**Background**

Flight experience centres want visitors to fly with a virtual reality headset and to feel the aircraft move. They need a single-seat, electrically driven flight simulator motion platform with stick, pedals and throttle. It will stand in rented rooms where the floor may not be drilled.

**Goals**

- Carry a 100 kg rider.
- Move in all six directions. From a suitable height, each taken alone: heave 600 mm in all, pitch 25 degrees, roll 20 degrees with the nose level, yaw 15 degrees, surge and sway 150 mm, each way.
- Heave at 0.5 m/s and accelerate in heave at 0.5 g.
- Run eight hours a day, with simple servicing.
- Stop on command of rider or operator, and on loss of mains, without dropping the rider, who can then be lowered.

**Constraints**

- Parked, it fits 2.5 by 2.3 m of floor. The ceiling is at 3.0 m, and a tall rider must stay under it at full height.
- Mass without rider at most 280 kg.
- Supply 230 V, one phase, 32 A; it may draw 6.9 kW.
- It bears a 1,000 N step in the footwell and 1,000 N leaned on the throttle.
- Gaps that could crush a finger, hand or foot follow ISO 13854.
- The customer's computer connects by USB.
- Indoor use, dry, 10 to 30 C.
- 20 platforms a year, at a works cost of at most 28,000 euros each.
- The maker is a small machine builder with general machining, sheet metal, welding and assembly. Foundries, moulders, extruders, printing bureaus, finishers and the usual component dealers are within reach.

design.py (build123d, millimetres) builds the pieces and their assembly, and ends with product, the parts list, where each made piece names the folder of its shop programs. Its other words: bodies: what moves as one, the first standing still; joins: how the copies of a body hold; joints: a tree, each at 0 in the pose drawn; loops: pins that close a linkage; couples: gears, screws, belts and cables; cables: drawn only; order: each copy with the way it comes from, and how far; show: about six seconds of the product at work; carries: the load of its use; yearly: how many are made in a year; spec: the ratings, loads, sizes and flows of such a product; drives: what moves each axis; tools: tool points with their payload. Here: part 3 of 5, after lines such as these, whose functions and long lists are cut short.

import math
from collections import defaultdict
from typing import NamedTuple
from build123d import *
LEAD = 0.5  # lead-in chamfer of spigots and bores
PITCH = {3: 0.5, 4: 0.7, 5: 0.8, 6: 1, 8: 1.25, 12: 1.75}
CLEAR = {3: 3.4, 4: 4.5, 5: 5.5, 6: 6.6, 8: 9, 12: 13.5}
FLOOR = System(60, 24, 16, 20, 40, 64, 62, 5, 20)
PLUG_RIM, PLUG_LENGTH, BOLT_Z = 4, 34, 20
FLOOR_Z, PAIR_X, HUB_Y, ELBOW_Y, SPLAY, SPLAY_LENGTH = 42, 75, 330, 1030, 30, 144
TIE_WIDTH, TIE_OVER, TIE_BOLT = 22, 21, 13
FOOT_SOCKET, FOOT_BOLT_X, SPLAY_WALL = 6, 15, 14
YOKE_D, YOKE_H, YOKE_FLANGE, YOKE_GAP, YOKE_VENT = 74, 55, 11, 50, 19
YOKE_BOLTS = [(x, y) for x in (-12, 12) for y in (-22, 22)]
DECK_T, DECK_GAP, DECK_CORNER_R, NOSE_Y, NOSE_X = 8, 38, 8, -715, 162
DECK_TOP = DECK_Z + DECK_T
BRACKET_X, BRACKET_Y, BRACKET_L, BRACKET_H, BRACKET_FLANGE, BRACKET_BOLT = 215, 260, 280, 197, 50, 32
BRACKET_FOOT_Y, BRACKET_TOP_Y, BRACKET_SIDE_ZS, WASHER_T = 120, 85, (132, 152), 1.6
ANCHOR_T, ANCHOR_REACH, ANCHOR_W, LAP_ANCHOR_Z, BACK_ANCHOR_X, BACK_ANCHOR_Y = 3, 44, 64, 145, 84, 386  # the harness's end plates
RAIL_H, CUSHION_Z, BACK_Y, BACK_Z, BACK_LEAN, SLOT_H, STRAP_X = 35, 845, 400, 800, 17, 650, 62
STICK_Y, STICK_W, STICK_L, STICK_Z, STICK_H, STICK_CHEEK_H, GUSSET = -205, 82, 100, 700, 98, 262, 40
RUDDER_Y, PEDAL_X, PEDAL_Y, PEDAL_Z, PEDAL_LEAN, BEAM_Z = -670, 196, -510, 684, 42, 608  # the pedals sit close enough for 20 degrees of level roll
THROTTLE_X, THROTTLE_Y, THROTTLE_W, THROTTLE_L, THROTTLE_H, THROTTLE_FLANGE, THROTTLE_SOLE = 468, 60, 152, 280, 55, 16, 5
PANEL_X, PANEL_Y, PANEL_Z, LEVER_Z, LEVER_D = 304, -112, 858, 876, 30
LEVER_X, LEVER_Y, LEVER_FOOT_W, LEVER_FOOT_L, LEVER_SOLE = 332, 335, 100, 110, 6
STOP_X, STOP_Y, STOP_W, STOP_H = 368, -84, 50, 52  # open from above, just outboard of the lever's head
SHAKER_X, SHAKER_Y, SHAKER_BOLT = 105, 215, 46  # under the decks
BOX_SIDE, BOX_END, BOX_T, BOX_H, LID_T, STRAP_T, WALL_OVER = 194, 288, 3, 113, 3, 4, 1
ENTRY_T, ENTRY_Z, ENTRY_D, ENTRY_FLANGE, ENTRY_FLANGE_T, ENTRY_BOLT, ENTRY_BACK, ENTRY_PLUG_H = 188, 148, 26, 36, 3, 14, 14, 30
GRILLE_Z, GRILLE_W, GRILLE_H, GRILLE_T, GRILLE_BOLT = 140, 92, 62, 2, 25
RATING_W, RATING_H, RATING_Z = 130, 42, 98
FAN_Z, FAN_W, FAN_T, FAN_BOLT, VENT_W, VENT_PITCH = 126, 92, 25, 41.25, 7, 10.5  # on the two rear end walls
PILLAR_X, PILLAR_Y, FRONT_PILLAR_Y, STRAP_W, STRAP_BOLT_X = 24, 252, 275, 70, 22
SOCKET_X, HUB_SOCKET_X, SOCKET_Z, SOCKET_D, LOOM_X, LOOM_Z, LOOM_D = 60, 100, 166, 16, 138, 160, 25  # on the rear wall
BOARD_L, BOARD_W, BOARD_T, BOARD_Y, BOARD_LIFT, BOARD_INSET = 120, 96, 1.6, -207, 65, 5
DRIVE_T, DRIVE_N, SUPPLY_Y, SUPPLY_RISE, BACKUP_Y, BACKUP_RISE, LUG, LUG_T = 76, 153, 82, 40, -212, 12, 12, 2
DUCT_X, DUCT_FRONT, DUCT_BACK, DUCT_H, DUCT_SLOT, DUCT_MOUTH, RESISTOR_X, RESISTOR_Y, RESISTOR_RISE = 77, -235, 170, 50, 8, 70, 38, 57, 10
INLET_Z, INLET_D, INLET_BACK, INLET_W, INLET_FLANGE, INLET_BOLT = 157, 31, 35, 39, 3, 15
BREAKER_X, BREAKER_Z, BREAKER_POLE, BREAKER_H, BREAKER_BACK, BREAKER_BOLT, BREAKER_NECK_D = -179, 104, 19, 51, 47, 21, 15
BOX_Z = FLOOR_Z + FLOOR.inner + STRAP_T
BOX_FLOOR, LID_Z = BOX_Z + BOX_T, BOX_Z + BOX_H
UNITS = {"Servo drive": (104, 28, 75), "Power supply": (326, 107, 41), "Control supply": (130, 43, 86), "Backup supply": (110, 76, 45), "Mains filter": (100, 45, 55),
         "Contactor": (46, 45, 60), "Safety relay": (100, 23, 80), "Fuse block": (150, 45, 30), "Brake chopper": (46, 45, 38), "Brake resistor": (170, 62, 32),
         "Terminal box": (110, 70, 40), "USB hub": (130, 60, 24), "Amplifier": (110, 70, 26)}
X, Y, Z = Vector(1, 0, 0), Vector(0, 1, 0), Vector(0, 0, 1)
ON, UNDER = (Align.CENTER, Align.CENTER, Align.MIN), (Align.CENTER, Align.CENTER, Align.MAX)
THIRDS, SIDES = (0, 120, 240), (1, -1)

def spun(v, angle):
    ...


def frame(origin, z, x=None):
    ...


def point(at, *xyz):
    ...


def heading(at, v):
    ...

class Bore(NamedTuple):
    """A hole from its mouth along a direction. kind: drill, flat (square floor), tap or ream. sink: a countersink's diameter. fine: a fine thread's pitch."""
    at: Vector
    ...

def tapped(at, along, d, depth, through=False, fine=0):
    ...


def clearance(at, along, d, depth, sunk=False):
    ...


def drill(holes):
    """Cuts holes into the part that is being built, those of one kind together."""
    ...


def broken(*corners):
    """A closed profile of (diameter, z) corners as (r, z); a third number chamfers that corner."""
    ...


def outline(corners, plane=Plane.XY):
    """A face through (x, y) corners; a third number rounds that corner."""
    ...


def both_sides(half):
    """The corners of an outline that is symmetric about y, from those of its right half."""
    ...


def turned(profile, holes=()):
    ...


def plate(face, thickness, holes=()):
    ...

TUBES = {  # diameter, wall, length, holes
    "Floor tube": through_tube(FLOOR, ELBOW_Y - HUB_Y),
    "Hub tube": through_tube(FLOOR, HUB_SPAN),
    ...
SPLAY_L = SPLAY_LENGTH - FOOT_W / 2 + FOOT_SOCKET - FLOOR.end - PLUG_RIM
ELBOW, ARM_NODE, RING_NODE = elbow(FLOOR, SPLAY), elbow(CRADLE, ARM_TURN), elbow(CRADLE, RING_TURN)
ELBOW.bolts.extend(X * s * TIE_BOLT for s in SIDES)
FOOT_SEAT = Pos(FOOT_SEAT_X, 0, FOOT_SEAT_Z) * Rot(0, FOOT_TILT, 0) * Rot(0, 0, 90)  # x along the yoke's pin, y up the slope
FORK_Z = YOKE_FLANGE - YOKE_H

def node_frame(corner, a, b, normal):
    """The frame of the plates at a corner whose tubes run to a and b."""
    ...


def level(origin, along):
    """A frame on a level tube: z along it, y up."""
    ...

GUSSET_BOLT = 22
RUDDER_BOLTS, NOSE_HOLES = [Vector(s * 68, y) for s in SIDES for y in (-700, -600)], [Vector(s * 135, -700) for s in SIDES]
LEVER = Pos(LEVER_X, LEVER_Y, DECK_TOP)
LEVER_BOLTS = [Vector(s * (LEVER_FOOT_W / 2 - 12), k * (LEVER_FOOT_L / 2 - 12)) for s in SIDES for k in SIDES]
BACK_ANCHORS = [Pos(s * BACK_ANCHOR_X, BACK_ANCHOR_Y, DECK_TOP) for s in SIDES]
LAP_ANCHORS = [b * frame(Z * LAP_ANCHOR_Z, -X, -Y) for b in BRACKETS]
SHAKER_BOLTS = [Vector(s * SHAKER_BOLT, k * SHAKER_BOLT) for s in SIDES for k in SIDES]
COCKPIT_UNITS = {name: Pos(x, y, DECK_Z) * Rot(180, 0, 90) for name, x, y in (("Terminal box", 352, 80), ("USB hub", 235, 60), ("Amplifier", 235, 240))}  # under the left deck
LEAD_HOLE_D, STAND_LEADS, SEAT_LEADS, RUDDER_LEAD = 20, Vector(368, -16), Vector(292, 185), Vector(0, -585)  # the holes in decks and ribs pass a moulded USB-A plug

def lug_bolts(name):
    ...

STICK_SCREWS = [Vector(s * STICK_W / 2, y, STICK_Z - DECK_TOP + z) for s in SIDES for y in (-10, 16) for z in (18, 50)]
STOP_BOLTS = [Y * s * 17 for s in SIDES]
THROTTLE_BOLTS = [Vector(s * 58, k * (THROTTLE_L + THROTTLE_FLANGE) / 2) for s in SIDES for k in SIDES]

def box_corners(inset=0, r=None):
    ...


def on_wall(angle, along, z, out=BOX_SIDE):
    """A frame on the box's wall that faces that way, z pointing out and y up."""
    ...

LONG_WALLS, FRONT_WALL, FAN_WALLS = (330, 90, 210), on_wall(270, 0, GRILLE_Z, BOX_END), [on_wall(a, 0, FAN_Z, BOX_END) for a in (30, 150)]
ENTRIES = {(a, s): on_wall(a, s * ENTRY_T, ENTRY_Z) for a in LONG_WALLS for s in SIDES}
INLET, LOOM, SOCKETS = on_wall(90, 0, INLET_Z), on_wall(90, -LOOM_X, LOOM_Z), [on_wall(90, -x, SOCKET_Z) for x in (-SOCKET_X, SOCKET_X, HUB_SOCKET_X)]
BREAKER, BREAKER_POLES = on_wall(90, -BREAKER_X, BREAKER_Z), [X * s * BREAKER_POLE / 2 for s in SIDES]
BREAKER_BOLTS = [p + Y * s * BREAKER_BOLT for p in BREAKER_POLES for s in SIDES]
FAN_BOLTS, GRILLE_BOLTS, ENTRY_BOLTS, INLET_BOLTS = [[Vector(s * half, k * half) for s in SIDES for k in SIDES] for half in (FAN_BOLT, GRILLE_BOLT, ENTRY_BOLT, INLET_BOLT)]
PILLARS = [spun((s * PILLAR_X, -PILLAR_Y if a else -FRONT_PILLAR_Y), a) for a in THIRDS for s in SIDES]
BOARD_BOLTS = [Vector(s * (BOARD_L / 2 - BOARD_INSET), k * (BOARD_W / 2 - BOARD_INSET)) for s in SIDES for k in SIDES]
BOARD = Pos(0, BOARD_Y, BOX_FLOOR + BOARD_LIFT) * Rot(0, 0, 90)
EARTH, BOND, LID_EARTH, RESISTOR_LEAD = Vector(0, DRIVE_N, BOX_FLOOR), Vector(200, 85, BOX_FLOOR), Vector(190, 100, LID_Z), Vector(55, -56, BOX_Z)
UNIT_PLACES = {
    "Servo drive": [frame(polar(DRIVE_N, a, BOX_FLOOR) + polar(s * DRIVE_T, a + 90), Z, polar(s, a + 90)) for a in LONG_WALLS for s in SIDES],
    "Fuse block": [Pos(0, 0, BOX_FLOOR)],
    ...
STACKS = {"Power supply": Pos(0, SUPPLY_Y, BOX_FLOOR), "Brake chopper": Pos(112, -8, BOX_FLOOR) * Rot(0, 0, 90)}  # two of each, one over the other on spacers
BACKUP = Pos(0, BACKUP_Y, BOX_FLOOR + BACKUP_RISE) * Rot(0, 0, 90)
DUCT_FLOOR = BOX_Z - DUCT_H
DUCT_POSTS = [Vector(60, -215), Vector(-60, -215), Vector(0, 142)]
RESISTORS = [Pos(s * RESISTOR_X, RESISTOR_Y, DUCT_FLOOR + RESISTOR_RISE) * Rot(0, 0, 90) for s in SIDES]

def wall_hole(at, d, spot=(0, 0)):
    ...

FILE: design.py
TRAY_HOLES = [*[wall_hole(at, ENTRY_D + 0.4) for at in ENTRIES.values()], *[wall_hole(at, SOCKET_D + 0.2) for at in SOCKETS], wall_hole(LOOM, LOOM_D + 0.4),
              *[wall_hole(at, CLEAR[4], p) for at in FAN_WALLS for p in FAN_BOLTS], Bore(RESISTOR_LEAD, Z, LEAD_HOLE_D, BOX_T),
              wall_hole(INLET, INLET_D + 0.4), *[wall_hole(BREAKER, BREAKER_NECK_D + 0.4, p) for p in BREAKER_POLES], *[wall_hole(BREAKER, CLEAR[3], p) for p in BREAKER_BOLTS],
              *[clearance(p + Z * BOX_FLOOR, -Z, 4, BOX_T) for p in PILLARS], *[tapped(p + Z * BOX_Z, Z, 4, BOX_T, True) for p in DUCT_POSTS],
              *[tapped(point(at, *p), -Z, 4, BOX_T, True) for name, places in UNIT_PLACES.items() for at in places for p in lug_bolts(name)],
              *[tapped(point(at, *p), -Z, 4, BOX_T, True) for name, at in {**STACKS, "Backup supply": Pos(0, 0, -BACKUP_RISE) * BACKUP}.items() for p in lug_bolts(name)],
              *[tapped(point(BOARD, *p) - Z * BOARD_LIFT, -Z, 3, BOX_T, True) for p in BOARD_BOLTS], *[tapped(p, -Z, 4, BOX_T, True) for p in (EARTH, BOND)],
              *[tapped(point(at, *p), heading(at, -Z), d, BOX_T, True) for at, spots, d in ((INLET, INLET_BOLTS, 3), (FRONT_WALL, GRILLE_BOLTS, 4), *[(at, ENTRY_BOLTS, 3) for at in ENTRIES.values()]) for p in spots]]


def grille_slots():
    with BuildSketch() as sketch:
        with GridLocations(10, 30, 5, 2):
            RectangleRounded(5.5, 13, 1)
        with GridLocations(70, 0, 2, 1):
            RectangleRounded(9, 42, 1)
    return sketch.sketch


def pan(corners, z, height, over):
    """Adds a floor with a wall folded up from each side to the part that is being built. Above the bend the walls run on by over, and close the corners."""
    floor = [Vector(p) for p in corners]
    extrude(outline(corners, Plane.XY.offset(z)), BOX_T)
    for a, b in zip(floor, floor[1:] + floor[:1]):
        along = (b - a).normalized()
        section = Plane(a + Z * z, x_dir=along.cross(Z), z_dir=-along)
        with BuildSketch(section) as wall:
            with Locations((0, 2 * BOX_T)):
                Circle(2 * BOX_T)
                Circle(BOX_T, mode=Mode.SUBTRACT)
            Rectangle(2 * BOX_T, 2 * BOX_T, align=Align.MIN, mode=Mode.INTERSECT)
            with Locations((BOX_T, 2 * BOX_T)):
                Rectangle(BOX_T, height - 2 * BOX_T, align=Align.MIN)
        extrude(wall.sketch, (b - a).length, dir=along)
        with BuildSketch(section.offset(over)) as ends:
            with Locations((BOX_T, 2.5 * BOX_T)):
                Rectangle(BOX_T, height - 2.5 * BOX_T, align=Align.MIN)
        extrude(ends.sketch, (b - a).length + 2 * over, dir=along)


def make_box_tray():
    with BuildPart() as part:
        pan(box_corners(2 * BOX_T), BOX_Z, BOX_H, WALL_OVER)
        with BuildSketch(Plane(FRONT_WALL)):
            add(grille_slots())
        with BuildSketch(*map(Plane, FAN_WALLS)):  # air inlets
            with GridLocations(VENT_PITCH, 0, 7, 1):
                SlotOverall(72, VENT_W, rotation=90)
        with BuildSketch(Plane.XY.offset(BOX_FLOOR)):  # the air's way into the duct
            with Locations((0, DUCT_FRONT + 2 * BOX_T + DUCT_MOUTH / 2)):
                RectangleRounded(DUCT_MOUTH, DUCT_MOUTH, 6)
        extrude(amount=-BOX_T, mode=Mode.SUBTRACT)
        drill(TRAY_HOLES)
    return part.part


DUCT_HOLES = [*[clearance(p + Z * DUCT_FLOOR, -Z, 4, BOX_T) for p in DUCT_POSTS],
              *[tapped(point(at, *p) - Z * RESISTOR_RISE, -Z, 4, BOX_T, True) for at in RESISTORS for p in lug_bolts("Brake resistor")]]


def make_resistor_duct():
    """Shuts the braking resistors in under the tray, away from floor and fingers. The fans' air leaves the box through it, along their fins"""
    inset = 2 * BOX_T
    with BuildPart() as part:
        pan(both_sides([(DUCT_X - inset, DUCT_FRONT + inset), (DUCT_X - inset, DUCT_BACK - inset)]), DUCT_FLOOR - BOX_T, DUCT_H + BOX_T, BOX_T - 0.5)
        with BuildSketch(Plane(on_wall(90, 0, DUCT_FLOOR + 0.6 * DUCT_H, DUCT_BACK))):  # air outlets
            with GridLocations(DUCT_X - 10, 1.5 * DUCT_SLOT, 2, 3):
                SlotOverall(DUCT_X - 14, DUCT_SLOT)
        extrude(amount=-BOX_T, mode=Mode.SUBTRACT)
        drill(DUCT_HOLES)
    return part.part


LID_HOLES = [clearance((p.X, p.Y, LID_T), -Z, 4, LID_T) for p in (*PILLARS, LID_EARTH)]


def make_box_lid():
    return plate(outline(box_corners(0, 3)), LID_T, LID_HOLES)


STRAP_CORNERS = [(x, y, 4) for x, y in both_sides([(STRAP_W / 2, -HUB_Y - TIE_WIDTH / 2), (STRAP_W / 2, 14 - PILLAR_Y)])]
STRAP_HOLES = [*[clearance((s * STRAP_BOLT_X, -HUB_Y, STRAP_T), -Z, 6, STRAP_T) for s in SIDES], clearance((0, point(BACKUP, *lug_bolts("Backup supply")[1]).Y, STRAP_T), -Z, 5, STRAP_T),
               *[tapped((s * PILLAR_X, -y, STRAP_T), -Z, 4, STRAP_T, True) for s in SIDES for y in (PILLAR_Y, FRONT_PILLAR_Y)]]


def make_box_strap():
    return plate(outline(STRAP_CORNERS), STRAP_T, STRAP_HOLES)


GRILLE_HOLES = [clearance(p + Z * GRILLE_T, -Z, 4, GRILLE_T) for p in GRILLE_BOLTS]


def make_grille():
    with BuildPart() as part:
        with BuildSketch():
            RectangleRounded(GRILLE_W, GRILLE_H, 3)
            add(grille_slots(), mode=Mode.SUBTRACT)
        extrude(amount=GRILLE_T)
        drill(GRILLE_HOLES)
    return part.part


def make_rating_plate():
    with BuildPart() as part:
        with BuildSketch():
            RectangleRounded(RATING_W, RATING_H, 3)
        extrude(amount=GRILLE_T)
    return part.part


def make_controller_board():
    with BuildPart() as part:
        with BuildSketch():
            Rectangle(BOARD_L, BOARD_W)
            with Locations(*BOARD_BOLTS):
                Circle(1.6, mode=Mode.SUBTRACT)
        extrude(amount=BOARD_T)
    return part.part


# ---- Bought parts of the box
PLUG_H = 18


def make_unit(name, plugs=True, lug_w=None):
    """A cased unit with a lug at each end. Its terminals are a row of plugs on top, or lie in its sides."""
    length, width, height = UNITS[name]
    with BuildPart() as part:
        Box(length, width, height, align=ON)
        Box(length + 2 * LUG, lug_w or width, LUG_T, align=ON)
        if plugs:
            with Locations((0, 0, height)):
                Box(length - 12, 20, PLUG_H, align=ON)
        drill([clearance(p, Z, 4, LUG_T) for p in lug_bolts(name)])
    return part.part


FIN_COUNT, FIN_T, FIN_H = 9, 2, 20


def make_brake_resistor():
    length, width, height = UNITS["Brake resistor"]
    pitch = (width - FIN_T) / (FIN_COUNT - 1)
    with BuildPart() as part:
        add(make_unit("Brake resistor", False))
        with Locations((0, 0, height)), GridLocations(0, pitch, 1, FIN_COUNT - 1):
            Box(length, pitch - FIN_T, FIN_H, align=UNDER, mode=Mode.SUBTRACT)
    return part.part


LOOM_THREAD = [tapped(Z * UNITS["Terminal box"][2], -Z, LOOM_D, 10, fine=1.5)]
LOOM_END = COCKPIT_UNITS["Terminal box"] * Pos(LOOM_THREAD[0].at)


def make_terminal_box():
    with BuildPart() as part:
        add(make_unit("Terminal box", False))
        drill(LOOM_THREAD)
    return part.part


ENTRY_THREAD_D, ENTRY_THREAD_L = 24, 12


def make_leg_socket():
    with BuildPart() as part:
        with BuildSketch():
            RectangleRounded(ENTRY_FLANGE, ENTRY_FLANGE, 4)
        extrude(amount=ENTRY_FLANGE_T)
        Cylinder(ENTRY_D / 2, ENTRY_BACK, align=UNDER)
        Cylinder(ENTRY_THREAD_D / 2, ENTRY_FLANGE_T + ENTRY_THREAD_L, align=ON)
        drill([clearance(p, Z, 3, ENTRY_FLANGE_T) for p in ENTRY_BOLTS])
    return part.part


def make_leg_plug():
    """Its coupling ring, and a shell that grips the conduit and the signal cable."""
    seat = ENTRY_FLANGE_T + ENTRY_THREAD_L
    return turned(broken((0, seat), (ENTRY_THREAD_D, seat), (ENTRY_THREAD_D, ENTRY_FLANGE_T + 2), (30, ENTRY_FLANGE_T + 2, 1), (30, seat + 4, LEAD), (28, seat + 4), (28, ENTRY_PLUG_H, 1), (0, ENTRY_PLUG_H)))


FAN_HOLES = [tapped(p, -Z, 4, FAN_T, True) for p in FAN_BOLTS]


def make_fan():
    with BuildPart() as part:
        with BuildSketch():
            RectangleRounded(FAN_W, FAN_W, 4)
            Circle(FAN_W / 2 - 2, mode=Mode.SUBTRACT)
            Circle(18)
            with PolarLocations(31, 7):
                Rectangle(31, 3, rotation=20)
        extrude(amount=-FAN_T)
        drill(FAN_HOLES)
    return part.part


def make_mains_inlet():
    with BuildPart() as part:
        with BuildSketch():
            RectangleRounded(INLET_W, INLET_W, 4)
        extrude(amount=INLET_FLANGE)
        Cylinder(INLET_D / 2, INLET_BACK, align=UNDER)
        with BuildSketch(Plane.XY.offset(INLET_FLANGE)):  # for a 32 A twist-lock connector
            Circle(INLET_D / 2 - 2)
            Circle(INLET_D / 2 - 8, mode=Mode.SUBTRACT)
        extrude(amount=-20, mode=Mode.SUBTRACT)
        drill([clearance(p, Z, 3, INLET_FLANGE) for p in INLET_BOLTS])
    return part.part


BREAKER_HOLES = [tapped(p - Z * BOX_T, -Z, 3, 5) for p in BREAKER_BOLTS]


def make_mains_breaker():
    with BuildPart() as part:
        with Locations((0, 0, -BOX_T)):
            Box(2 * BREAKER_POLE, BREAKER_H, BREAKER_BACK, align=UNDER)
            with Locations(*BREAKER_POLES):
                Cylinder(BREAKER_NECK_D / 2, BOX_T + 1, align=ON)
                Box(7, 5, 18, align=ON)  # toggles
        drill(BREAKER_HOLES)
    return part.part


def make_earth_terminal():
    with BuildPart() as part:
        Cylinder(4, 1, align=ON)
        with Locations((0, 6.5, 0)):
            Box(5, 7, 1, align=ON)
        with Locations((0, 8, 0)):
            Cylinder(2.5, 10, align=ON)
        Hole(2.15)
    return part.part


def make_socket():
    return turned(broken((0, -16), (SOCKET_D, -16), (SOCKET_D, 0), (22, 0), (22, 8), (12, 8), (12, -4), (0, -4)))


def spacer_threads(length, male, stud, female):
    return [{"male": True, "d": male, "pitch": PITCH[male], "from": [0, 0, 0], "to": [0, 0, -stud]}, *threads([tapped((0, 0, length), -Z, female, min(2 * female + 1, length - 3))])]


def make_spacer(flats, length, male, stud, female):
    with BuildPart() as part:
        with BuildSketch():
            RegularPolygon(flats / 2, 6, major_radius=False)
        extrude(amount=length)
        Cylinder(male / 2, stud, align=UNDER)
        drill([tapped((0, 0, length), -Z, female, min(2 * female + 1, length - 3))])
    return part.part


def threads(holes):
    return [{"male": False, "d": h.d, "pitch": h.pitch, "from": h.at, "to": h.at + h.along * h.depth} for h in holes]


PILLAR, BOARD_SPACER, SUPPLY_SPACER = (BOX_H - BOX_T, 4, 8, 4), (BOARD_LIFT, 3, 4, 3), (SUPPLY_RISE, 4, 6, 4)
RESISTOR_SPACER, DUCT_SPACER, BACKUP_SPACER = [(length, 4, 4, 4) for length in (RESISTOR_RISE, DUCT_H, BACKUP_RISE)]


# ======== Seat and controls, bought. Their levers, slides and buttons move in use, and are drawn fixed and centred
BACK = Pos(0, BACK_Y, BACK_Z) * Rot(-BACK_LEAN, 0, 0)
BACK_ROWS = [  # height, half width, wings forward, thickness
    (0, 222, 70, 60), (70, 240, 105, 72), (150, 246, 120, 75), (225, 247, 120, 75), (290, 245, 108, 75), (355, 236, 86, 75), (410, 233, 72, 75), (465, 254, 72, 75),
    (520, 273, 78, 75), (570, 280, 80, 75), (615, 268, 68, 75), (650, 235, 48, 72), (678, 192, 26, 70), (715, 164, 16, 68), (765, 141, 12, 66), (815, 114, 10, 60), (848, 84, 7, 48), (864, 46, 3, 26)]
BACK_SEAMS, WING_SEAM, CUSHION_SEAMS, ROLL_SEAM_X, SEAM_R = (190, 310, 430, 550), BACK_ROWS[6], (200, 300), 160, 2
BEZEL, BEZEL_W, BEZEL_H, BEZEL_T = BACK * Pos(0, 0, SLOT_H) * Rot(-90, 0, 0), 246, 52, 2
CUSHION_ROWS = [(45, 200, 20, 90), (95, 234, 44, 105), (160, 256, 76, 105), (235, 268, 102, 105), (310, 268, 108, 105), (380, 258, 92, 105), (445, 236, 50, 100)]
RAIL_Z = DECK_TOP + BRACKET_H
RAIL_X = BRACKET_X - BRACKET_BOLT
RAIL_HOLES = [tapped((s * RAIL_X, BRACKET_Y + k * BRACKET_TOP_Y, RAIL_Z), Z, 8, 15) for s in SIDES for k in SIDES]


def padding(plane, half, wing, thick):
    """A section of upholstery: a flat middle, and a bolster toward -y at each side, with a seam along its crest."""
    flat, side = 0.55 * half, 0.45 * half
    crest = flat + 0.72 * side
    seam = [(crest - SEAM_R, -wing), (crest, 1.5 * SEAM_R - wing), (crest + SEAM_R, -wing)]
    right = [(flat, 0), (flat + 0.35 * side, -0.62 * wing), *seam, (half, 0.2 * thick - 0.55 * wing), (0.9 * half, 0.68 * thick), (flat, thick)]
    with BuildSketch() as sketch:
        with BuildLine():
            for s in SIDES:
                spots = [(s * x, y) for x, y in right]
                Spline(*spots[:3], tangents=((s, -0.5), (s, 0)))
                Polyline(*spots[2:5])
                Spline(*spots[4:], tangents=((s, 0.5), (-s, 0)))
            Line((-flat, 0), (flat, 0))
            Line((-flat, thick), (flat, thick))
        make_face()
    return plane * sketch.face()


def harness_slots():
    with BuildSketch() as sketch:
        with GridLocations(2 * STRAP_X + 4, 0, 2, 1):
            SlotOverall(104, 38)
    return sketch.sketch


def make_seat_bezel():
    with BuildPart() as part:
        with BuildSketch():
            SlotOverall(BEZEL_W, BEZEL_H)
            add(harness_slots(), mode=Mode.SUBTRACT)
        extrude(amount=BEZEL_T)
    return part.part

def make_seat():
    with BuildPart() as part:
        loft([padding(Plane(BACK).offset(h), *row) for h, *row in BACK_ROWS])
        extrude(BEZEL * harness_slots(), 100, both=True, mode=Mode.SUBTRACT)
        with BuildSketch(Plane(BEZEL)):
            SlotOverall(BEZEL_W, BEZEL_H)
        extrude(amount=BEZEL_T, both=True, mode=Mode.SUBTRACT)
        with Locations(*[BACK * Pos(0, 0, h) for h in BACK_SEAMS]):
            Box(230, 5, 4, mode=Mode.SUBTRACT)
        h, half, wing, thick = WING_SEAM
        with BuildSketch(Plane(BACK * Pos(0, -SEAM_R, h))):  # the seam across each wing
            add(padding(Plane.XY, half, wing, thick))
            Rectangle(1.2 * half, 4 * thick, mode=Mode.SUBTRACT)
        extrude(amount=SEAM_R, both=True)
        loft([padding(Plane((0, y, CUSHION_Z), x_dir=X, z_dir=Y), *row) for y, *row in CUSHION_ROWS])
        with Locations(*[(0, y, CUSHION_Z) for y in CUSHION_SEAMS]):
            Box(260, 4, 5, mode=Mode.SUBTRACT)
        revolve(outline([(-222, 0), (222, 0), (222, 64, 52), (-222, 64, 52)], Plane((0, 56, 811), x_dir=X, z_dir=Y)), Axis((0, 56, 811), X))  # thigh roll
        with Locations(*[Pos(s * ROLL_SEAM_X, 56, 811) * Rot(0, 90, 0) for s in SIDES]):
            Cylinder(64 + SEAM_R, 2 * SEAM_R)
        with Locations(*[(s * RAIL_X, BRACKET_Y, RAIL_Z) for s in SIDES]):
            Box(36, 360, RAIL_H + 25, align=ON)
        with Locations(*[Pos(s * 250, 415, 850) * Rot(0, 90, 0) for s in SIDES]):  # recliner
            Cylinder(48, 44)
        with BuildSketch(Plane(BACK * frame((-254, 0, 180), -X, Z))):  # its lever
            SlotOverall(240, 22)
        extrude(amount=10)
        with BuildLine(Plane.XY.offset(RAIL_Z + 12)):  # the slide's release bar
            FilletPolyline(*both_sides([(RAIL_X, 100), (RAIL_X, 16)]), radius=60)
        with BuildSketch(Plane((RAIL_X, 100, RAIL_Z + 12), z_dir=Y)):
            Circle(6)
        sweep()
        drill(RAIL_HOLES)
    return part.part


BELT_Y, BELT_X, BUCKLE_H = BRACKET_Y, 275, 100


def webbing(way, half):
    """Sections of a strap, from points on its middle and the direction of its width there."""
    for k, (p, across) in enumerate(way):
        along = way[min(k + 1, len(way) - 1)][0] - way[max(k - 1, 0)][0]
        yield outline(both_sides([(half, -1.5), (half, 1.5)]), Plane(p, x_dir=across, z_dir=along - across * along.dot(across) / across.dot(across)))


def lap_belt():
    """From the buckle over both bolsters to the anchors on the seat's brackets."""
    up, buckle = heading(BACK, Z), point(BACK, 0, -1.5, BUCKLE_H)
    half = [(buckle + X * 100, up), (Vector(150, 368, 925), Y + Z), (Vector(212, BELT_Y + 8, 959), Y), (Vector(252, BELT_Y + 2, 961), Y), (Vector(BELT_X, BELT_Y, 905), Y),
            (Vector(BELT_X, BELT_Y, 780), Y), *[(point(LAP_ANCHORS[0], 0, ANCHOR_REACH + y, ANCHOR_T + 1.5), Y) for y in (12, 2, -8)]]
    return [(Vector(-p.X, p.Y, p.Z), across) for p, across in half[::-1]] + half


def strap_tail(side):
    """From behind the backrest down to an anchor on the deck."""
    foot = point(BACK_ANCHORS[SIDES.index(side)], 0, ANCHOR_REACH - 4, ANCHOR_T)
    return [*[(point(BACK, side * STRAP_X, 77.5, z), X) for z in (30, 10)], (Vector(foot.X, 468, 720), X), (foot + Z * 30, X), (foot, X)]


def make_harness():
    strap = [(0, BUCKLE_H), (0, SLOT_H - 19), (76, SLOT_H - 19), (76, 30), (79, 30), (79, SLOT_H - 16), (-3, SLOT_H - 16), (-3, SLOT_H - 30), (-14, SLOT_H - 40), (-14, 375), (-3, 365), (-3, BUCKLE_H)]
    with BuildPart() as part:
        loft(list(webbing(lap_belt(), 24)), ruled=True)
        for s in SIDES:
            extrude(BACK * outline(strap, Plane.YZ.offset(s * STRAP_X)), 28, both=True)
            loft(list(webbing(strap_tail(s), 28)), ruled=True)
        with BuildSketch(Plane(BACK * Pos(0, -1, 495) * Rot(90, 0, 0))):  # shoulder pads
            with GridLocations(2 * STRAP_X, 0, 2, 1):
                RectangleRounded(72, 220, 10)
        extrude(amount=15)
        with Locations(BACK * Pos(0, -9, BUCKLE_H) * Rot(90, 0, 0)):
            Cylinder(36, 18)
    return part.part


def make_belt_anchor():
    with BuildPart() as part:
        extrude(outline(both_sides([(14, -14, 10), (ANCHOR_W / 2, ANCHOR_REACH - 24, 8), (ANCHOR_W / 2, ANCHOR_REACH, 4)])), ANCHOR_T)
        with BuildSketch(), Locations((0, ANCHOR_REACH - 12)):
            SlotOverall(ANCHOR_W - 10, 6)
        extrude(amount=ANCHOR_T, mode=Mode.SUBTRACT)
        drill([clearance((0, 0, 0), Z, 8, ANCHOR_T)])
    return part.part


def make_strap_adjuster():
    with BuildPart() as part:
        with BuildSketch(Plane.XZ):
            RectangleRounded(64, 36, 5)
            with GridLocations(0, 15, 1, 2):
                Rectangle(50, 8, mode=Mode.SUBTRACT)
        extrude(amount=5)
    return part.part


def make_strap_tab():
    with BuildPart() as part:
        with BuildSketch(Plane.XZ):
            RectangleRounded(27, 70, 3)
        extrude(amount=4)
    return part.part


def make_headset():
    with BuildPart() as part:
        extrude(outline(both_sides([(88, -45, 38), (88, 40, 10)])), 92)
        fillet(part.edges().group_by(Axis.Z)[-1] + part.edges().group_by(Axis.Z)[0], 9)
        with BuildSketch(Plane((0, 5, 46), x_dir=X, z_dir=Y)):  # the visor's seam
            Rectangle(200, 120)
            RectangleRounded(173, 89, 8, mode=Mode.SUBTRACT)
        extrude(amount=1.5, mode=Mode.SUBTRACT)
        with BuildSketch(Plane((0, 113, 58), x_dir=Y, z_dir=X)):  # top strap
            Ellipse(90, 56)
            Ellipse(87.5, 53.5, mode=Mode.SUBTRACT)
            split(bisect_by=Plane.XZ, keep=Keep.BOTTOM)
        extrude(amount=13, both=True)
        for s in SIDES:  # ear pieces on their arms, and the band's hinges
            with Locations(frame((s * 90, 105, 46), X * s, Z)):
                Box(26, 12, 9, align=ON)
                with Locations((-22, 0, 6)):
                    Cylinder(22, 12, align=ON)
            with Locations((s * 84, 45, 50)):
                Box(18, 62, 22)
        with BuildSketch(Plane.XY.offset(30)):  # head band
            with Locations((0, 105)):
                Ellipse(92, 100)
                Ellipse(87, 95, mode=Mode.SUBTRACT)
        extrude(amount=32)
        drill([h for s in SIDES for h in (Bore(Vector(s * 48, -45, 30), Y, 20, 3), Bore(Vector(s * 88, -4, 24), X * -s, 12, 2))])  # cameras
    return part.part


STICK_HOLES = [tapped(p, X * -math.copysign(1, p.X), 5, 10) for p in STICK_SCREWS]
STICK_TOP = STICK_Z - DECK_TOP + STICK_H
GRIP_Y, GRIP_Z = 32, 522
GRIP_ROWS = [(0, 0, 19, 19), (30, -2, 20, 22), (58, 4, 22, 27), (88, -2, 21, 28), (120, -16, 20, 26), (150, -36, 21, 27), (175, -54, 22, 26)]  # height, y, half width, half depth
GRIP_HEAD = Pos(0, GRIP_Y - 98, GRIP_Z + 158) * Rot(70, 0, 0)
GRIP_RIBS = 4  # from one row to the next


def make_stick_base():
    with BuildPart() as part:
        with BuildSketch(Plane.XY.offset(STICK_Z - DECK_TOP)):
            RectangleRounded(STICK_W, STICK_L, 9)
        extrude(amount=STICK_H)
        chamfer(part.edges().group_by(Axis.Z)[-1], 1)
        with BuildSketch(Plane.XY.offset(STICK_TOP - 6)):  # the lid's seam
            Rectangle(2 * STICK_W, 2 * STICK_L)
            RectangleRounded(STICK_W - 1.6, STICK_L - 1.6, 8.2, mode=Mode.SUBTRACT)
        extrude(amount=0.8, mode=Mode.SUBTRACT)
        revolve(outline(broken((0, STICK_TOP), (62, STICK_TOP), (62, STICK_TOP + 5), (46, STICK_TOP + 6), (44, STICK_TOP + 14), (28, STICK_TOP + 18), (28, STICK_TOP + 30), (0, STICK_TOP + 30)), Plane.XZ), Axis.Z)
        with Locations((0, 0, STICK_TOP)), GridLocations(STICK_W - 16, STICK_L - 16, 2, 2):  # the lid's screws
            Cylinder(3, 1.5, align=ON)
        with Locations((0, 0, STICK_TOP + 4)), PolarLocations(27, 6):  # the boot ring's screws
            Cylinder(2.5, 3, align=ON)
        drill(STICK_HOLES)
    return part.part


def make_stick_extension():
    low = STICK_TOP + 30
    with BuildPart() as part:
        with BuildLine(Plane.YZ):
            FilletPolyline((0, low), (0, low + 70), (GRIP_Y, GRIP_Z - 65), (GRIP_Y, GRIP_Z), radius=70)
        with BuildSketch(Plane.XY.offset(low)):
            Circle(12)
        sweep()
        with Locations((0, 0, low), (0, GRIP_Y, GRIP_Z - 20)):
            Cylinder(20, 20, align=ON)
        with Locations(*[Pos(0, y, z) * Rot(90, 0, 0) for y, z0 in ((0, low + 26), (GRIP_Y, GRIP_Z - 38)) for z in (z0, z0 + 12)]):  # clamp screws
            Cylinder(3, 14, align=ON)
    return part.part


def grip_egg(plane, size):
    return outline([(x * size, y * size, r * size) for x, y, r in both_sides([(21, -54, 17), (37, 20, 50), (30, 54, 23)])], plane)


def make_stick_grip():
    with BuildPart() as part:
        for z, y, half_w, half_d in GRIP_ROWS:
            with BuildSketch(Plane((0, GRIP_Y + y, GRIP_Z + z))):
                Ellipse(half_w, half_d)
        loft()
        loft([grip_egg(Plane(GRIP_HEAD).offset(z), size) for z, size in ((-48, 0.55), (-32, 0.84), (-14, 0.96), (0, 0.96))])
        with BuildSketch(Plane((0, GRIP_Y + 8, GRIP_Z + 42))):  # hand rest
            Ellipse(38, 50)
        extrude(amount=9)
        extrude(outline([(GRIP_Y - 15, GRIP_Z + 18), (GRIP_Y - 66, GRIP_Z + 30, 12), (GRIP_Y - 92, GRIP_Z + 84), (GRIP_Y - 84, GRIP_Z + 86), (GRIP_Y - 60, GRIP_Z + 40, 8), (GRIP_Y - 15, GRIP_Z + 32)], Plane.YZ), 7, both=True)  # brake lever
        extrude(outline([(GRIP_Y - 48, GRIP_Z + 136), (GRIP_Y - 68, GRIP_Z + 132), (GRIP_Y - 58, GRIP_Z + 114, 12), (GRIP_Y - 54, GRIP_Z + 94), (GRIP_Y - 47, GRIP_Z + 96)], Plane.YZ), 5, both=True)  # trigger
        for low, high in zip(GRIP_ROWS[2:5], GRIP_ROWS[3:]):  # ribs across its back
            for k in range(GRIP_RIBS):
                z, y, half_w, half_d = [a + (b - a) * (k + 0.5) / GRIP_RIBS for a, b in zip(low, high)]
                with BuildSketch(Plane((0, GRIP_Y + y + 4, GRIP_Z + z))):
                    Ellipse(half_w + 0.6, half_d - 2)
        extrude(amount=-3)
        with Locations(GRIP_HEAD * frame((-20, -10, -13), -X), GRIP_HEAD * frame((30, 18, -13), X)):  # thumb wheel and side hat
            Cylinder(12, 15, align=ON)
        with Locations(frame((-6, GRIP_Y - 14, GRIP_Z + 72), (-0.5, -1, 0)), GRIP_HEAD * frame((0, -46, -8), -Y)):  # little finger's button and flip trigger
            Cylinder(5, 16, align=ON)
        with Locations((-24, GRIP_Y + 30, GRIP_Z + 42)):  # the hand rest's screw and its knurled nut
            Cylinder(2.5, 36, align=UNDER)
            with Locations((0, 0, -14)):
                Cylinder(10, 5)
        with Locations(Pos(0, GRIP_Y - 34, GRIP_Z + 29) * Rot(0, 90, 0)):  # the brake lever's pin
            Cylinder(3.5, 18)
    return part.part


def make_grip_light():
    with BuildPart() as part:
        extrude(grip_egg(Plane(GRIP_HEAD), 1), 5)
    return part.part


def make_grip_cowl():
    with BuildPart() as part:
        loft([grip_egg(Plane(GRIP_HEAD).offset(z), size) for z, size in ((5, 0.88), (16, 0.8), (26, 0.6), (31, 0.3))])
        with Locations(*[GRIP_HEAD * Pos(s * x, y, 19) for s in SIDES for x, y in ((14, 30), (18, 4), (8, -32))]):  # its screws' wells
            Cylinder(2.5, 15, align=ON, mode=Mode.SUBTRACT)
    return part.part


def make_gusset():
    with BuildPart() as part:
        extrude(outline([(0, 0), (0, GUSSET), (-5, GUSSET), (-GUSSET, 5), (-GUSSET, 0)], Plane.YZ), 16, both=True)
        with Locations((0, -5 - GUSSET / 2, 5)):
            Box(24, GUSSET, GUSSET, align=ON, mode=Mode.SUBTRACT)
        drill([clearance((0, -GUSSET_BOLT, 0), Z, 6, 5), clearance((0, 0, GUSSET_BOLT), -Y, 6, 5)])
    return part.part


RUDDER_SOLE = 8
BEAM = both_sides([(0, RUDDER_Y - 32, 60), (105, RUDDER_Y - 14, 60), (PEDAL_X + 30, -606, 12), (PEDAL_X + 14, -566, 12), (90, RUDDER_Y + 46, 60), (0, RUDDER_Y + 38, 60)])
BEAM_POSTS = [Vector(s * x, y) for s in SIDES for x, y in ((88, -674), (92, -636), (PEDAL_X + 6, -592))]
PEDALS = [Pos(s * PEDAL_X, PEDAL_Y, PEDAL_Z) * Rot(-PEDAL_LEAN, 0, 0) * Rot(0, 0, 180) for s in SIDES]  # y toward the toe


def make_rudder_base():
    with BuildPart() as part:
        extrude(outline([(x, y, 8) for x, y in both_sides([(78, NOSE_Y + 3), (78, -586), (50, -560)])], Plane.XY.offset(DECK_TOP)), RUDDER_SOLE)
        with Locations((0, RUDDER_Y + 20, DECK_TOP)):
            Box(106, 116, 54, align=ON)
        with Locations((0, RUDDER_Y, DECK_TOP)):
            Cylinder(22, BEAM_Z - DECK_TOP, align=ON)
        with Locations(Pos(0, RUDDER_Y + 62, DECK_TOP + 66) * Rot(0, 90, 0)):  # centring spring
            Cylinder(13, 100)
        drill([clearance(p + Z * DECK_TOP, Z, 6, RUDDER_SOLE) for p in RUDDER_BOLTS])
    return part.part


def make_rudder_beam():
    with BuildPart() as part:
        for z in (BEAM_Z, BEAM_Z + 24):
            extrude(outline(BEAM, Plane.XY.offset(z)), 6)
        for s in SIDES:
            for window in ([(30, -682), (72, -675), (72, -642), (30, -648)], [(112, -660), (PEDAL_X - 32, -620), (PEDAL_X - 38, -604), (112, -630)]):
                extrude(outline([(s * x, y, 4) for x, y in window], Plane.XY.offset(BEAM_Z)), 30, mode=Mode.SUBTRACT)
        drill([Bore(p + Z * BEAM_Z, Z, 6, 30) for p in BEAM_POSTS])
        with Locations((0, RUDDER_Y, BEAM_Z)):
            Cylinder(12, 31, align=ON)
        with Locations((0, RUDDER_Y + 66, BEAM_Z + 15)):  # damper, between its two lugs
            Cylinder(11, 96, rotation=(0, 90, 0))
            with Locations(*[(s * 46, -10, 0) for s in SIDES]):
                Box(6, 44, 26)
        for pedal, s in zip(PEDALS, SIDES):
            with Locations((s * PEDAL_X, -548, BEAM_Z + 2)):  # toe brake housing
                Box(62, 72, 26, align=ON)
            for k in SIDES:
                cheek = Plane(pedal * Pos(k * 30, 0, 0) * Rot(0, 90, 0) * Rot(0, 0, 90))
                extrude(outline([(-175, -2), (-175, -18), (-60, -42), (-20, -80), (18, -62), (10, -34), (60, -16), (60, 0), (-120, 0)], cheek), 2.5, both=True)
                with Locations(*[cheek.location * Pos(x, y) for x, y in ((-165, -10), (-148, -10), (20, -9), (36, -9), (52, -9), (-18, -66))]):  # screw heads
                    Cylinder(3.5, 10)
            with Locations(pedal * Pos(0, 2, -44)):  # toe brake spring on its cross pin
                Cylinder(4, 60, rotation=(0, 90, 0))
                Cylinder(7, 56)
    return part.part


def make_rudder_post():
    return turned(broken((0, -4), (11, -4), (11, 0), (6, 0), (6, 6), (12, 6), (12, 24), (6, 24), (6, 30), (12, 30), (12, 36, 1), (0, 36)))


PIVOT_CAPS = [Vector(0, RUDDER_Y, 1), *[Vector(s * (PEDAL_X - 18), -609) for s in SIDES]]


def make_pivot_cap():
    """The cover and nut of a bearing in the rudder's beam."""
    with BuildPart() as part:
        Cylinder(12, 3, align=ON)
        with BuildSketch():
            RegularPolygon(8.5, 6, major_radius=False)
        extrude(amount=9)
        Cylinder(4, 11, align=ON)
    return part.part


def make_cam_follower():
    return turned(broken((0, 0), (26, 0), (26, 14, 1), (18, 14), (18, 22), (10, 22), (10, 34, 1), (0, 34)))


PEDAL_RIM = both_sides([(50, 0, 6), (76, 42, 10), (75, 98, 20), (56, 148, 20), (24, 170, 20)])
PEDAL_T, FENCE_H, HEEL_Y, HEEL_R = 5, 14, -122, 62


def make_pedal():
    windows = [[(6, y), (22, y + 12), (22, y + 36), (6, y + 24)] for y in (14, 52)] + [[(42, y), (62, y + 14), (62, y + 34), (42, y + 22)] for y in (28, 66)] + [[(36, 110), (56, 116), (48, 130), (34, 124)], [(26, 146), (42, 140), (38, 150), (24, 156)]]
    with BuildPart() as part:
        extrude(outline(PEDAL_RIM), PEDAL_T)
        with BuildSketch():  # its back lies sunk in a rim
            offset(outline(PEDAL_RIM), -4)
        extrude(amount=1.5, mode=Mode.SUBTRACT)
        for s in SIDES:
            for window in windows:
                extrude(outline([(s * x, y, 2.5) for x, y in window]), 5, mode=Mode.SUBTRACT)
            extrude(outline([(s * x, y) for x, y in ((30, 62), (34, 62), (28, 132), (14, 166), (10, 166), (24, 132))], Plane.XY.offset(1.5)), -7.5)
            for y in (2, 41, 88):  # chevron ribs
                extrude(outline([(0, y), (s * 25, y + 16), (s * 25, y + 20), (0, y + 4)], Plane.XY.offset(1.5)), -5.5)
            for y in (54, 96):
                extrude(outline([(s * 36, y - 3), (s * 69, y + 18), (s * 69, y + 22), (s * 36, y + 1)], Plane.XY.offset(1.5)), -3)
            extrude(outline([(s * x, y) for x, y in ((71, 46), (75, 46), (74, 94), (70, 94))], Plane.XY.offset(PEDAL_T)), FENCE_H)
        extrude(outline(both_sides([(0, 104, 2.5), (17, 116, 2.5), (15, 126, 2.5)])), 5, mode=Mode.SUBTRACT)
        extrude(outline(both_sides([(1.5, 4), (1.5, 90)]), Plane.XY.offset(1.5)), -5.5)  # spine
        extrude(outline(both_sides([(20, -170), (34, -60), (40, 4)])), 5)
        with BuildSketch(Plane((0, HEEL_Y, 0))):  # heel cup
            Circle(HEEL_R)
            Circle(HEEL_R - 5, mode=Mode.SUBTRACT)
            with Locations((0, -10)):
                Rectangle(130, 80, align=(Align.CENTER, Align.MIN), mode=Mode.SUBTRACT)
        extrude(amount=26)
        extrude(outline(both_sides([(14, -181), (50, -156), (50, -140)])), 5)
    return part.part


PANEL, PANEL_BACK = Pos(PANEL_X, PANEL_Y, PANEL_Z), 46
STOP_HOLES = [tapped(p, Z, 5, 10) for p in STOP_BOLTS]


def make_throttle():
    with BuildPart() as part:
        with BuildSketch():
            RectangleRounded(THROTTLE_W, THROTTLE_L, 6)
        extrude(amount=THROTTLE_H)
        with BuildSketch():
            RectangleRounded(THROTTLE_W, THROTTLE_L + 2 * THROTTLE_FLANGE, 6)
        extrude(amount=THROTTLE_SOLE)
        case_screws = [(y, z) for y in (-THROTTLE_L / 2 + 12, 0, THROTTLE_L / 2 - 12) for z in (14, THROTTLE_H - 8)]
        with Locations(*[Pos(0, y, z) * Rot(0, 90, 0) for y, z in case_screws]):
            Cylinder(3, THROTTLE_W + 3)
        with Locations(*[Pos(s * (THROTTLE_W / 2 - 12), 0, z) * Rot(90, 0, 0) for s in SIDES for z in (14, THROTTLE_H - 8)]):
            Cylinder(3, THROTTLE_L + 3)
        with Locations(*[(x, -30, THROTTLE_H - 4) for x in (-38, 12)]):  # the levers in their slots
            Box(36, 110, 4, align=ON, mode=Mode.SUBTRACT)
            Box(34, 44, 94, align=ON)
        grip = [(-72, THROTTLE_H + 92, 12), (-66, THROTTLE_H + 146, 20), (10, THROTTLE_H + 146, 26), (24, THROTTLE_H + 84, 12)]
        for x in (-62, -10):
            extrude(outline(grip, Plane.YZ.offset(x)), 50)
        with Locations(*[(-62, -22, THROTTLE_H + z) for z in (96, 110)], (-57, -22, THROTTLE_H + 80)):  # thumb slides
            Box(16, 26, 10)
        with Locations(*[Pos(x, -68, THROTTLE_H + 124) * Rot(90, 0, 0) for x in (-46, -24, 26)]):  # finger hats and button
            Cylinder(7, 18)
        with Locations(*[Pos(-62, y, THROTTLE_H + 128) * Rot(0, 90, 0) for y in (-44, -10)]):  # thumb switches
            Cylinder(7, 20)
        with Locations(*[(x, y, THROTTLE_H) for x in (-55, -20, 20, 55) for y in (-108, 70, 108)], *[(-66, y, THROTTLE_H) for y in (-70, -44)]):  # toggles
            Cone(5, 2.5, 22, align=ON)
        drill([clearance(p, Z, 5, THROTTLE_SOLE) for p in THROTTLE_BOLTS])
    return part.part


def make_switch_panel():
    with BuildPart() as part:
        extrude(outline(both_sides([(20, -56), (40, -38), (40, PANEL_BACK)])), 48)
        with Locations((0, 0, 48)), GridLocations(24, 28, 3, 3):
            Cylinder(4, 9, align=ON)
            Cylinder(7, 2, align=ON)
        with Locations((0, -45, 48)):  # push button
            Cylinder(7, 6, align=ON)
    return part.part


def make_collective_lever():
    """The switch panel is its head. Its column and pivot stand behind the seat's bolster"""
    height, tip = LEVER_Z - DECK_TOP, point(LEVER.inverse() * PANEL, 14, PANEL_BACK, LEVER_Z - PANEL_Z)
    with BuildPart() as part:
        with BuildSketch():
            RectangleRounded(LEVER_FOOT_W, LEVER_FOOT_L, 8)
        extrude(amount=LEVER_SOLE)
        Box(40, 40, height - 50, align=ON)
        with BuildSketch(Plane.XY.offset(height - 60)):
            RectangleRounded(70, 76, 8)
        extrude(amount=95)
        with Locations(Pos(tip) * Rot(-90, 0, 0)):
            Cylinder(LEVER_D / 2, -tip.Y, align=ON)
            with Locations((0, 0, 40)):  # twist grip
                Cylinder(LEVER_D / 2 + 5, 130, align=ON)
        with Locations(*[frame(tip + Y * y, -X) for y in (20, 70)]):  # thumb hats
            Cylinder(11, LEVER_D / 2 + 8, align=ON)
            Cylinder(5, LEVER_D / 2 + 14, align=ON)
        drill([clearance(p, Z, 6, LEVER_SOLE) for p in LEVER_BOLTS])
    return part.part


def make_stop_box():
    with BuildPart() as part:
        with BuildSketch():
            RectangleRounded(STOP_W, STOP_W, 5)
        extrude(amount=STOP_H)
        drill(STOP_HOLES)
    return part.part


def make_stop_collar():
    return turned(broken((0, STOP_H), (64, STOP_H), (64, STOP_H + 4), (30, STOP_H + 8), (0, STOP_H + 8)))


def make_stop_button():
    return turned(broken((0, STOP_H + 8), (26, STOP_H + 8), (26, STOP_H + 22), (40, STOP_H + 22), (40, STOP_H + 34, 4), (0, STOP_H + 34)))


def make_shaker():
    with BuildPart() as part:
        with BuildSketch():
            RectangleRounded(2 * SHAKER_BOLT + 18, 2 * SHAKER_BOLT + 18, 9)
        extrude(amount=4)
        Cone(54, 48, 52, align=ON)
        drill([clearance(p, Z, 5, 4) for p in SHAKER_BOLTS])
    return part.part


LAMP_PATH = [Vector(p) for p in both_sides([(196, -400), (150, -610), (150, NOSE_Y + 28)])]


def make_lamp_strip():
    with BuildPart() as part:
        for a, b in zip(LAMP_PATH, LAMP_PATH[1:]):
            length = (b - a).length
            with Locations(frame((a + b) / 2, -Z, b - a)):
                Box(length + 6, 10, 3, align=ON)
                with GridLocations(33, 0, int(length / 33) + 1, 1):
                    Box(10, 10, 12, align=ON)
    return part.part


# ======== Standard screws, class 10.9, each set with medium threadlocker; the origin is the face that bears on the work, or the top of a sunk or set screw
HEADS = {"ISO4762": {3: (5.5, 3, 2.5), 4: (7, 4, 3), 5: (8.5, 5, 4), 6: (10, 6, 5), 8: (13, 8, 6), 12: (18, 12, 10)},  # head diameter, height, key
         "ISO7380": {3: (5.7, 1.65, 2), 4: (7.6, 2.2, 2.5), 5: (9.5, 2.75, 3), 6: (10.5, 3.3, 4), 8: (14, 4.4, 5)},
         "ISO10642": {3: (6.72, 1.86, 2), 4: (8.96, 2.48, 2.5), 5: (11.2, 3.1, 3), 6: (13.44, 3.72, 4)}, "ISO4026": {4: (4, 0, 2), 6: (6, 0, 3)}}
SCREW_KINDS = {"Cap": "ISO4762", "Button": "ISO7380", "Sunk": "ISO10642", "Set": "ISO4026"}


def make_screw(name):
    kind, _, size = name.split()
    d, length = map(int, size[1:].split("x"))
    head, height, key = HEADS[SCREW_KINDS[kind]][d]
    top = {"Cap": [(d, 0), (head, 0), (head, height, d / 10)], "Button": [(d, 0), (head, 0), (head, 0.15 * height), (0.8 * head, 0.65 * height), (0.5 * head, height)],
           "Sunk": [(d, -height), (head, 0)], "Set": [(d, 0)]}[kind]
    with BuildPart() as part:
        revolve(outline(broken((0, -length), (d, -length, d / 10), *top, (0, top[-1][1])), Plane.XZ), Axis.Z)
        with BuildSketch(Plane.XY.offset(top[-1][1])):
            RegularPolygon(key / 2, 6, major_radius=False)
        extrude(amount=-0.42 * d, mode=Mode.SUBTRACT)
    return part.part


# ======== Putting it together. Each copy is placed by the step that fits it.
PLACES, BODIES, JOINS = defaultdict(list), defaultdict(list), []
JOINTS, LOOPS, COUPLES, DRIVES, CABLES = [], [], [], [], []


class Bench:
    """A list of assembly steps; on one with a name, a group is built aside."""

    def __init__(self, body, name=None):
        self.body, self.name, self.steps, self.copies = body, name, [], []

    def place(self, piece, at, body=None):
        PLACES[piece].append(at)
        copy = f"{piece}-{len(PLACES[piece])}"
        BODIES[body or self.body].append(copy)
        self.copies.append(copy)
        return copy

    def step(self, copies, way, travel, **how):
        self.steps.append({"put": list(copies), **(how if "in_place" in how else {"from": way, "travel": travel, **how})})
        return copies

    def fit(self, piece, at, way=Z, travel=60, body=None, join=None, **how):
        """One copy that comes along way, in its own frame. join: (the other copy, the kind)."""
        copy = self.place(piece, at, body)
        self.step([copy], heading(at, way), travel, **how)
        if join:
            JOINS.append([copy, *join])
        return copy

    def screws(self, piece, at, spots, body=None, spare=3):
        """Screws that point along -z of a frame."""
        travel = int(piece.split("x")[-1]) + spare
        return self.step([self.place(piece, at * Pos(p), body) for p in spots], heading(at, Z), travel)

    def unit(self, parts, way, travel):
        """The parts of a bought unit: (piece, place) or (piece, place, body)."""
        return self.step([self.place(*p) for p in parts], way, travel)

    def bring(self, group, way, travel, **how):
        self.steps.append({"group": group.name, "steps": group.steps})
        self.copies += group.copies
        self.step(["@" + group.name], way, travel, **how)


FLIP, HERE, ORIGIN = Rot(180, 0, 0), Pos(), [(0, 0, 0)]
shop = Bench("floor frame")


def side_pin(bench, at, d, z, screw="Set screw M6x12"):
    bench.screws(screw, at * frame((0, 0.6 - d / 2, z), -Y), ORIGIN)


def plugged_tube(name, body, a, b, normal, system, butted=False):
    """A tube from corner a to corner b with its plugs bonded in; y of its frame is the normal of its plates. An end for the knee or the eye stays open."""
    along = (b - a).normalized()
    at = frame(a + along * ((system.outer if butted else system.end) + PLUG_RIM), along, normal.cross(along))
    bench = Bench(body, f"{name.lower()} {len(PLACES[name]) + 1}")
    tube = bench.fit(name, at)
    plug, end = "Floor plug" if system is FLOOR else "Cradle plug", at * Pos(0, 0, TUBES[name][2])
    if name != "Arm tube":
        bench.fit("Butt plug" if butted else plug, at * Rot(0, 0, 90 * (name == "Spoke tube")), -Z, join=(tube, "glue"))
    if butted:
        side_pin(bench, at, system.d, BOLT_Z)
    if name not in ("Stub tube", "Spoke tube"):
        bench.fit(plug, end * Rot(0, 180, 0), -Z, join=(tube, "glue"))
    return bench


def bolt_up(bench, node, at):
    bench.screws(f"Sunk screw M6x{2 * node.system.outer}", at * Pos(0, 0, node.system.outer), node.bolts)


def bolt_yoke(bench, seat, body=None):
    """A yoke with its two bushes on a face whose frame has z toward the cross; gives the yoke's frame."""
    at, group = seat * Pos(0, 0, YOKE_H), Bench(body or bench.body, f"yoke {len(PLACES['Yoke']) + 1}")
    yoke = group.fit("Yoke", at)
    for s in SIDES:
        group.fit("Joint bush", at * frame(X * s * YOKE_GAP / 2, X * s), -Z, 12, join=(yoke, "press"))
    bench.bring(group, heading(at, Z), 12)
    bench.screws("Button screw M8x25", at * Pos(0, 0, FORK_Z), YOKE_BOLTS, body)
    return at


# ---- Floor star
def star(third, side, y):
    return spun((side * PAIR_X, -y, FLOOR_Z), third)


def splay_way(third, side):
    return spun(-Y, third + side * SPLAY)


LEGS = [(third, side) for third in THIRDS for side in SIDES]
ELBOWS = [node_frame(star(t, s, ELBOW_Y), star(t, s, HUB_Y), star(t, s, ELBOW_Y) + splay_way(t, s), Z) for t, s in LEGS]
ELBOWS += [node_frame(star(t, s, HUB_Y), star(t, s, ELBOW_Y), star(t + s * 120, -s, HUB_Y), Z) for t, s in LEGS]
FOOT_YOKES = []


def build_floor_star():
    shop.step([shop.place("Elbow seat", at * FLIP) for at in ELBOWS], Z, 60)
    for third in THIRDS:
        shop.fit("Cross tie", Rot(0, 0, third) * Pos(0, -ELBOW_Y, FLOOR_Z))
        shop.fit("Hub tie", Rot(0, 0, third) * Pos(0, -HUB_Y, FLOOR_Z) * Rot(0, 0, 180))
        shop.bring(plugged_tube("Hub tube", shop.body, star(third, 1, HUB_Y), star(third + 120, -1, HUB_Y), Z, FLOOR), Z, 80)
    for k, (third, side) in enumerate(LEGS, 1):
        corner, way = star(third, side, ELBOW_Y), splay_way(third, side)
        shop.bring(plugged_tube("Floor tube", shop.body, star(third, side, HUB_Y), corner, Z, FLOOR), Z, 80)
        bench, at = Bench(shop.body, f"foot {k}"), frame(corner + way * SPLAY_LENGTH - Z * FLOOR_Z, Z, spun(way, side * 90))
        foot = bench.fit("Left foot" if side > 0 else "Right foot", at)
        bench.fit("Foot pad", at, -Z, 10, join=(foot, "glue"))
        splay = level(corner + way * (FLOOR.end + PLUG_RIM), way)
        tube = bench.fit("Splay tube", splay, -Z, 20)
        bench.screws("Cap screw M8x30", splay * Pos(0, 0, SPLAY_L - SPLAY_WALL) * FLIP, [X * s * FOOT_BOLT_X for s in SIDES])
        bench.fit("Floor plug", splay, -Z, join=(tube, "glue"))
        FOOT_YOKES.append(bolt_yoke(bench, at * FOOT_SEAT))
        shop.bring(bench, Z, 100)
    shop.step([shop.place("Elbow cap", at) for at in ELBOWS], Z, 60)
    for at in ELBOWS:
        bolt_up(shop, ELBOW, at)


# ---- Control box
def earth_terminal(bench, at):
    """A ring terminal on a toothed washer, on bare metal; gives the frame of its top."""
    bench.fit("Toothed washer", at, travel=10)
    bench.fit("Earth terminal", at * Pos(0, 0, 0.5), travel=10)
    return at * Pos(0, 0, 1.5)


def lug_down(bench, name, at, screw="Button screw M4x6"):
    bench.fit(name, at, travel=130)
    bench.screws(screw, at * Pos(0, 0, LUG_T), lug_bolts(name))


def build_box():
    for third in THIRDS:
        at = Rot(0, 0, third) * Pos(0, 0, BOX_Z - STRAP_T)
        shop.fit("Box strap", at)
        shop.screws("Button screw M6x16", at * Pos(0, -HUB_Y, STRAP_T), [X * s * STRAP_BOLT_X for s in SIDES])
    box = Bench(shop.body, "control box")
    tray = box.fit("Box tray", HERE)
    for at in ENTRIES.values():
        box.fit("Leg socket", at, travel=20)
        box.screws("Button screw M3x6", at * Pos(0, 0, ENTRY_FLANGE_T), ENTRY_BOLTS)
    box.fit("Loom fitting", LOOM, travel=15)
    box.fit("Gland nut", LOOM * Pos(0, 0, -BOX_T) * FLIP, travel=10)
    for name, at in zip(("Computer socket", "Stop socket", "Computer socket"), SOCKETS):
        box.fit(name, at, travel=20)
        box.fit("Socket nut", at * Pos(0, 0, -BOX_T) * FLIP, travel=16)
    for at in FAN_WALLS:
        box.fit("Fan", at * Pos(0, 0, -BOX_T), -Z, 20)
        box.screws("Button screw M4x10", at, FAN_BOLTS)
    box.fit("Mains breaker", BREAKER, -Z, 60)
    box.screws("Button screw M3x6", BREAKER, BREAKER_BOLTS)
    box.fit("Grille", FRONT_WALL, travel=20)
    box.screws("Button screw M4x6", FRONT_WALL * Pos(0, 0, GRILLE_T), GRILLE_BOLTS)
    box.fit("Rating plate", on_wall(330, 0, RATING_Z), travel=10, join=(tray, "glue"))
    box.fit("Sheet grommet", Pos(RESISTOR_LEAD), travel=10)
    box.step([box.place("Duct spacer", Pos(p + Z * BOX_Z) * FLIP) for p in DUCT_POSTS], -Z, 10)
    duct = Bench(shop.body, "duct")
    duct.fit("Resistor duct", HERE)
    for at in RESISTORS:
        duct.step([duct.place("Resistor spacer", at * Pos(p - Z * RESISTOR_RISE)) for p in lug_bolts("Brake resistor")], Z, 50)
        lug_down(duct, "Brake resistor", at)
    box.bring(duct, -Z, 60)
    box.screws("Button screw M4x10", Pos(0, 0, DUCT_FLOOR - BOX_T) * FLIP, [(p.X, -p.Y) for p in DUCT_POSTS])
    for name, at in STACKS.items():
        box.fit(name, at, travel=130)
        box.step([box.place("Supply spacer", at * Pos(p + Z * LUG_T)) for p in lug_bolts(name)], Z, 50)
        lug_down(box, name, at * Pos(0, 0, LUG_T + SUPPLY_RISE))
    box.step([box.place("Board spacer", BOARD * Pos(p - Z * BOARD_LIFT)) for p in BOARD_BOLTS], Z, 10)
    box.step([box.place("Backup spacer", BACKUP * Pos(p - Z * BACKUP_RISE)) for p in lug_bolts("Backup supply")], Z, 10)
    lug_down(box, "Backup supply", BACKUP)
    for name, places in UNIT_PLACES.items():
        for at in places:
            lug_down(box, name, at)
    for p in (EARTH, BOND):
        box.screws("Button screw M4x6", earth_terminal(box, Pos(p)), ORIGIN)
    box.fit("Mains inlet", INLET, travel=INLET_BACK + 10)
    box.screws("Button screw M3x6", INLET * Pos(0, 0, INLET_FLANGE), INLET_BOLTS)
    box.fit("Controller board", BOARD, travel=120)
    box.screws("Button screw M3x6", BOARD * Pos(0, 0, BOARD_T), BOARD_BOLTS)
    shop.bring(box, Z, 60)
    shop.step([shop.place("Lid pillar", Pos(p + Z * BOX_FLOOR)) for p in PILLARS], Z, 130)
    lid = Bench(shop.body, "lid")
    lid.fit("Box lid", Pos(0, 0, LID_Z))
    lid.screws("Button screw M4x10", Pos(LID_EARTH + Z * LID_T), ORIGIN)
    lid.fit("Earth nut", earth_terminal(lid, Pos(LID_EARTH) * FLIP), travel=10)
    shop.bring(lid, Z, 20)
    shop.screws("Button screw M4x10", Pos(0, 0, LID_Z + LID_T), PILLARS)


# ---- Cradle
HEAD_YOKES = {}
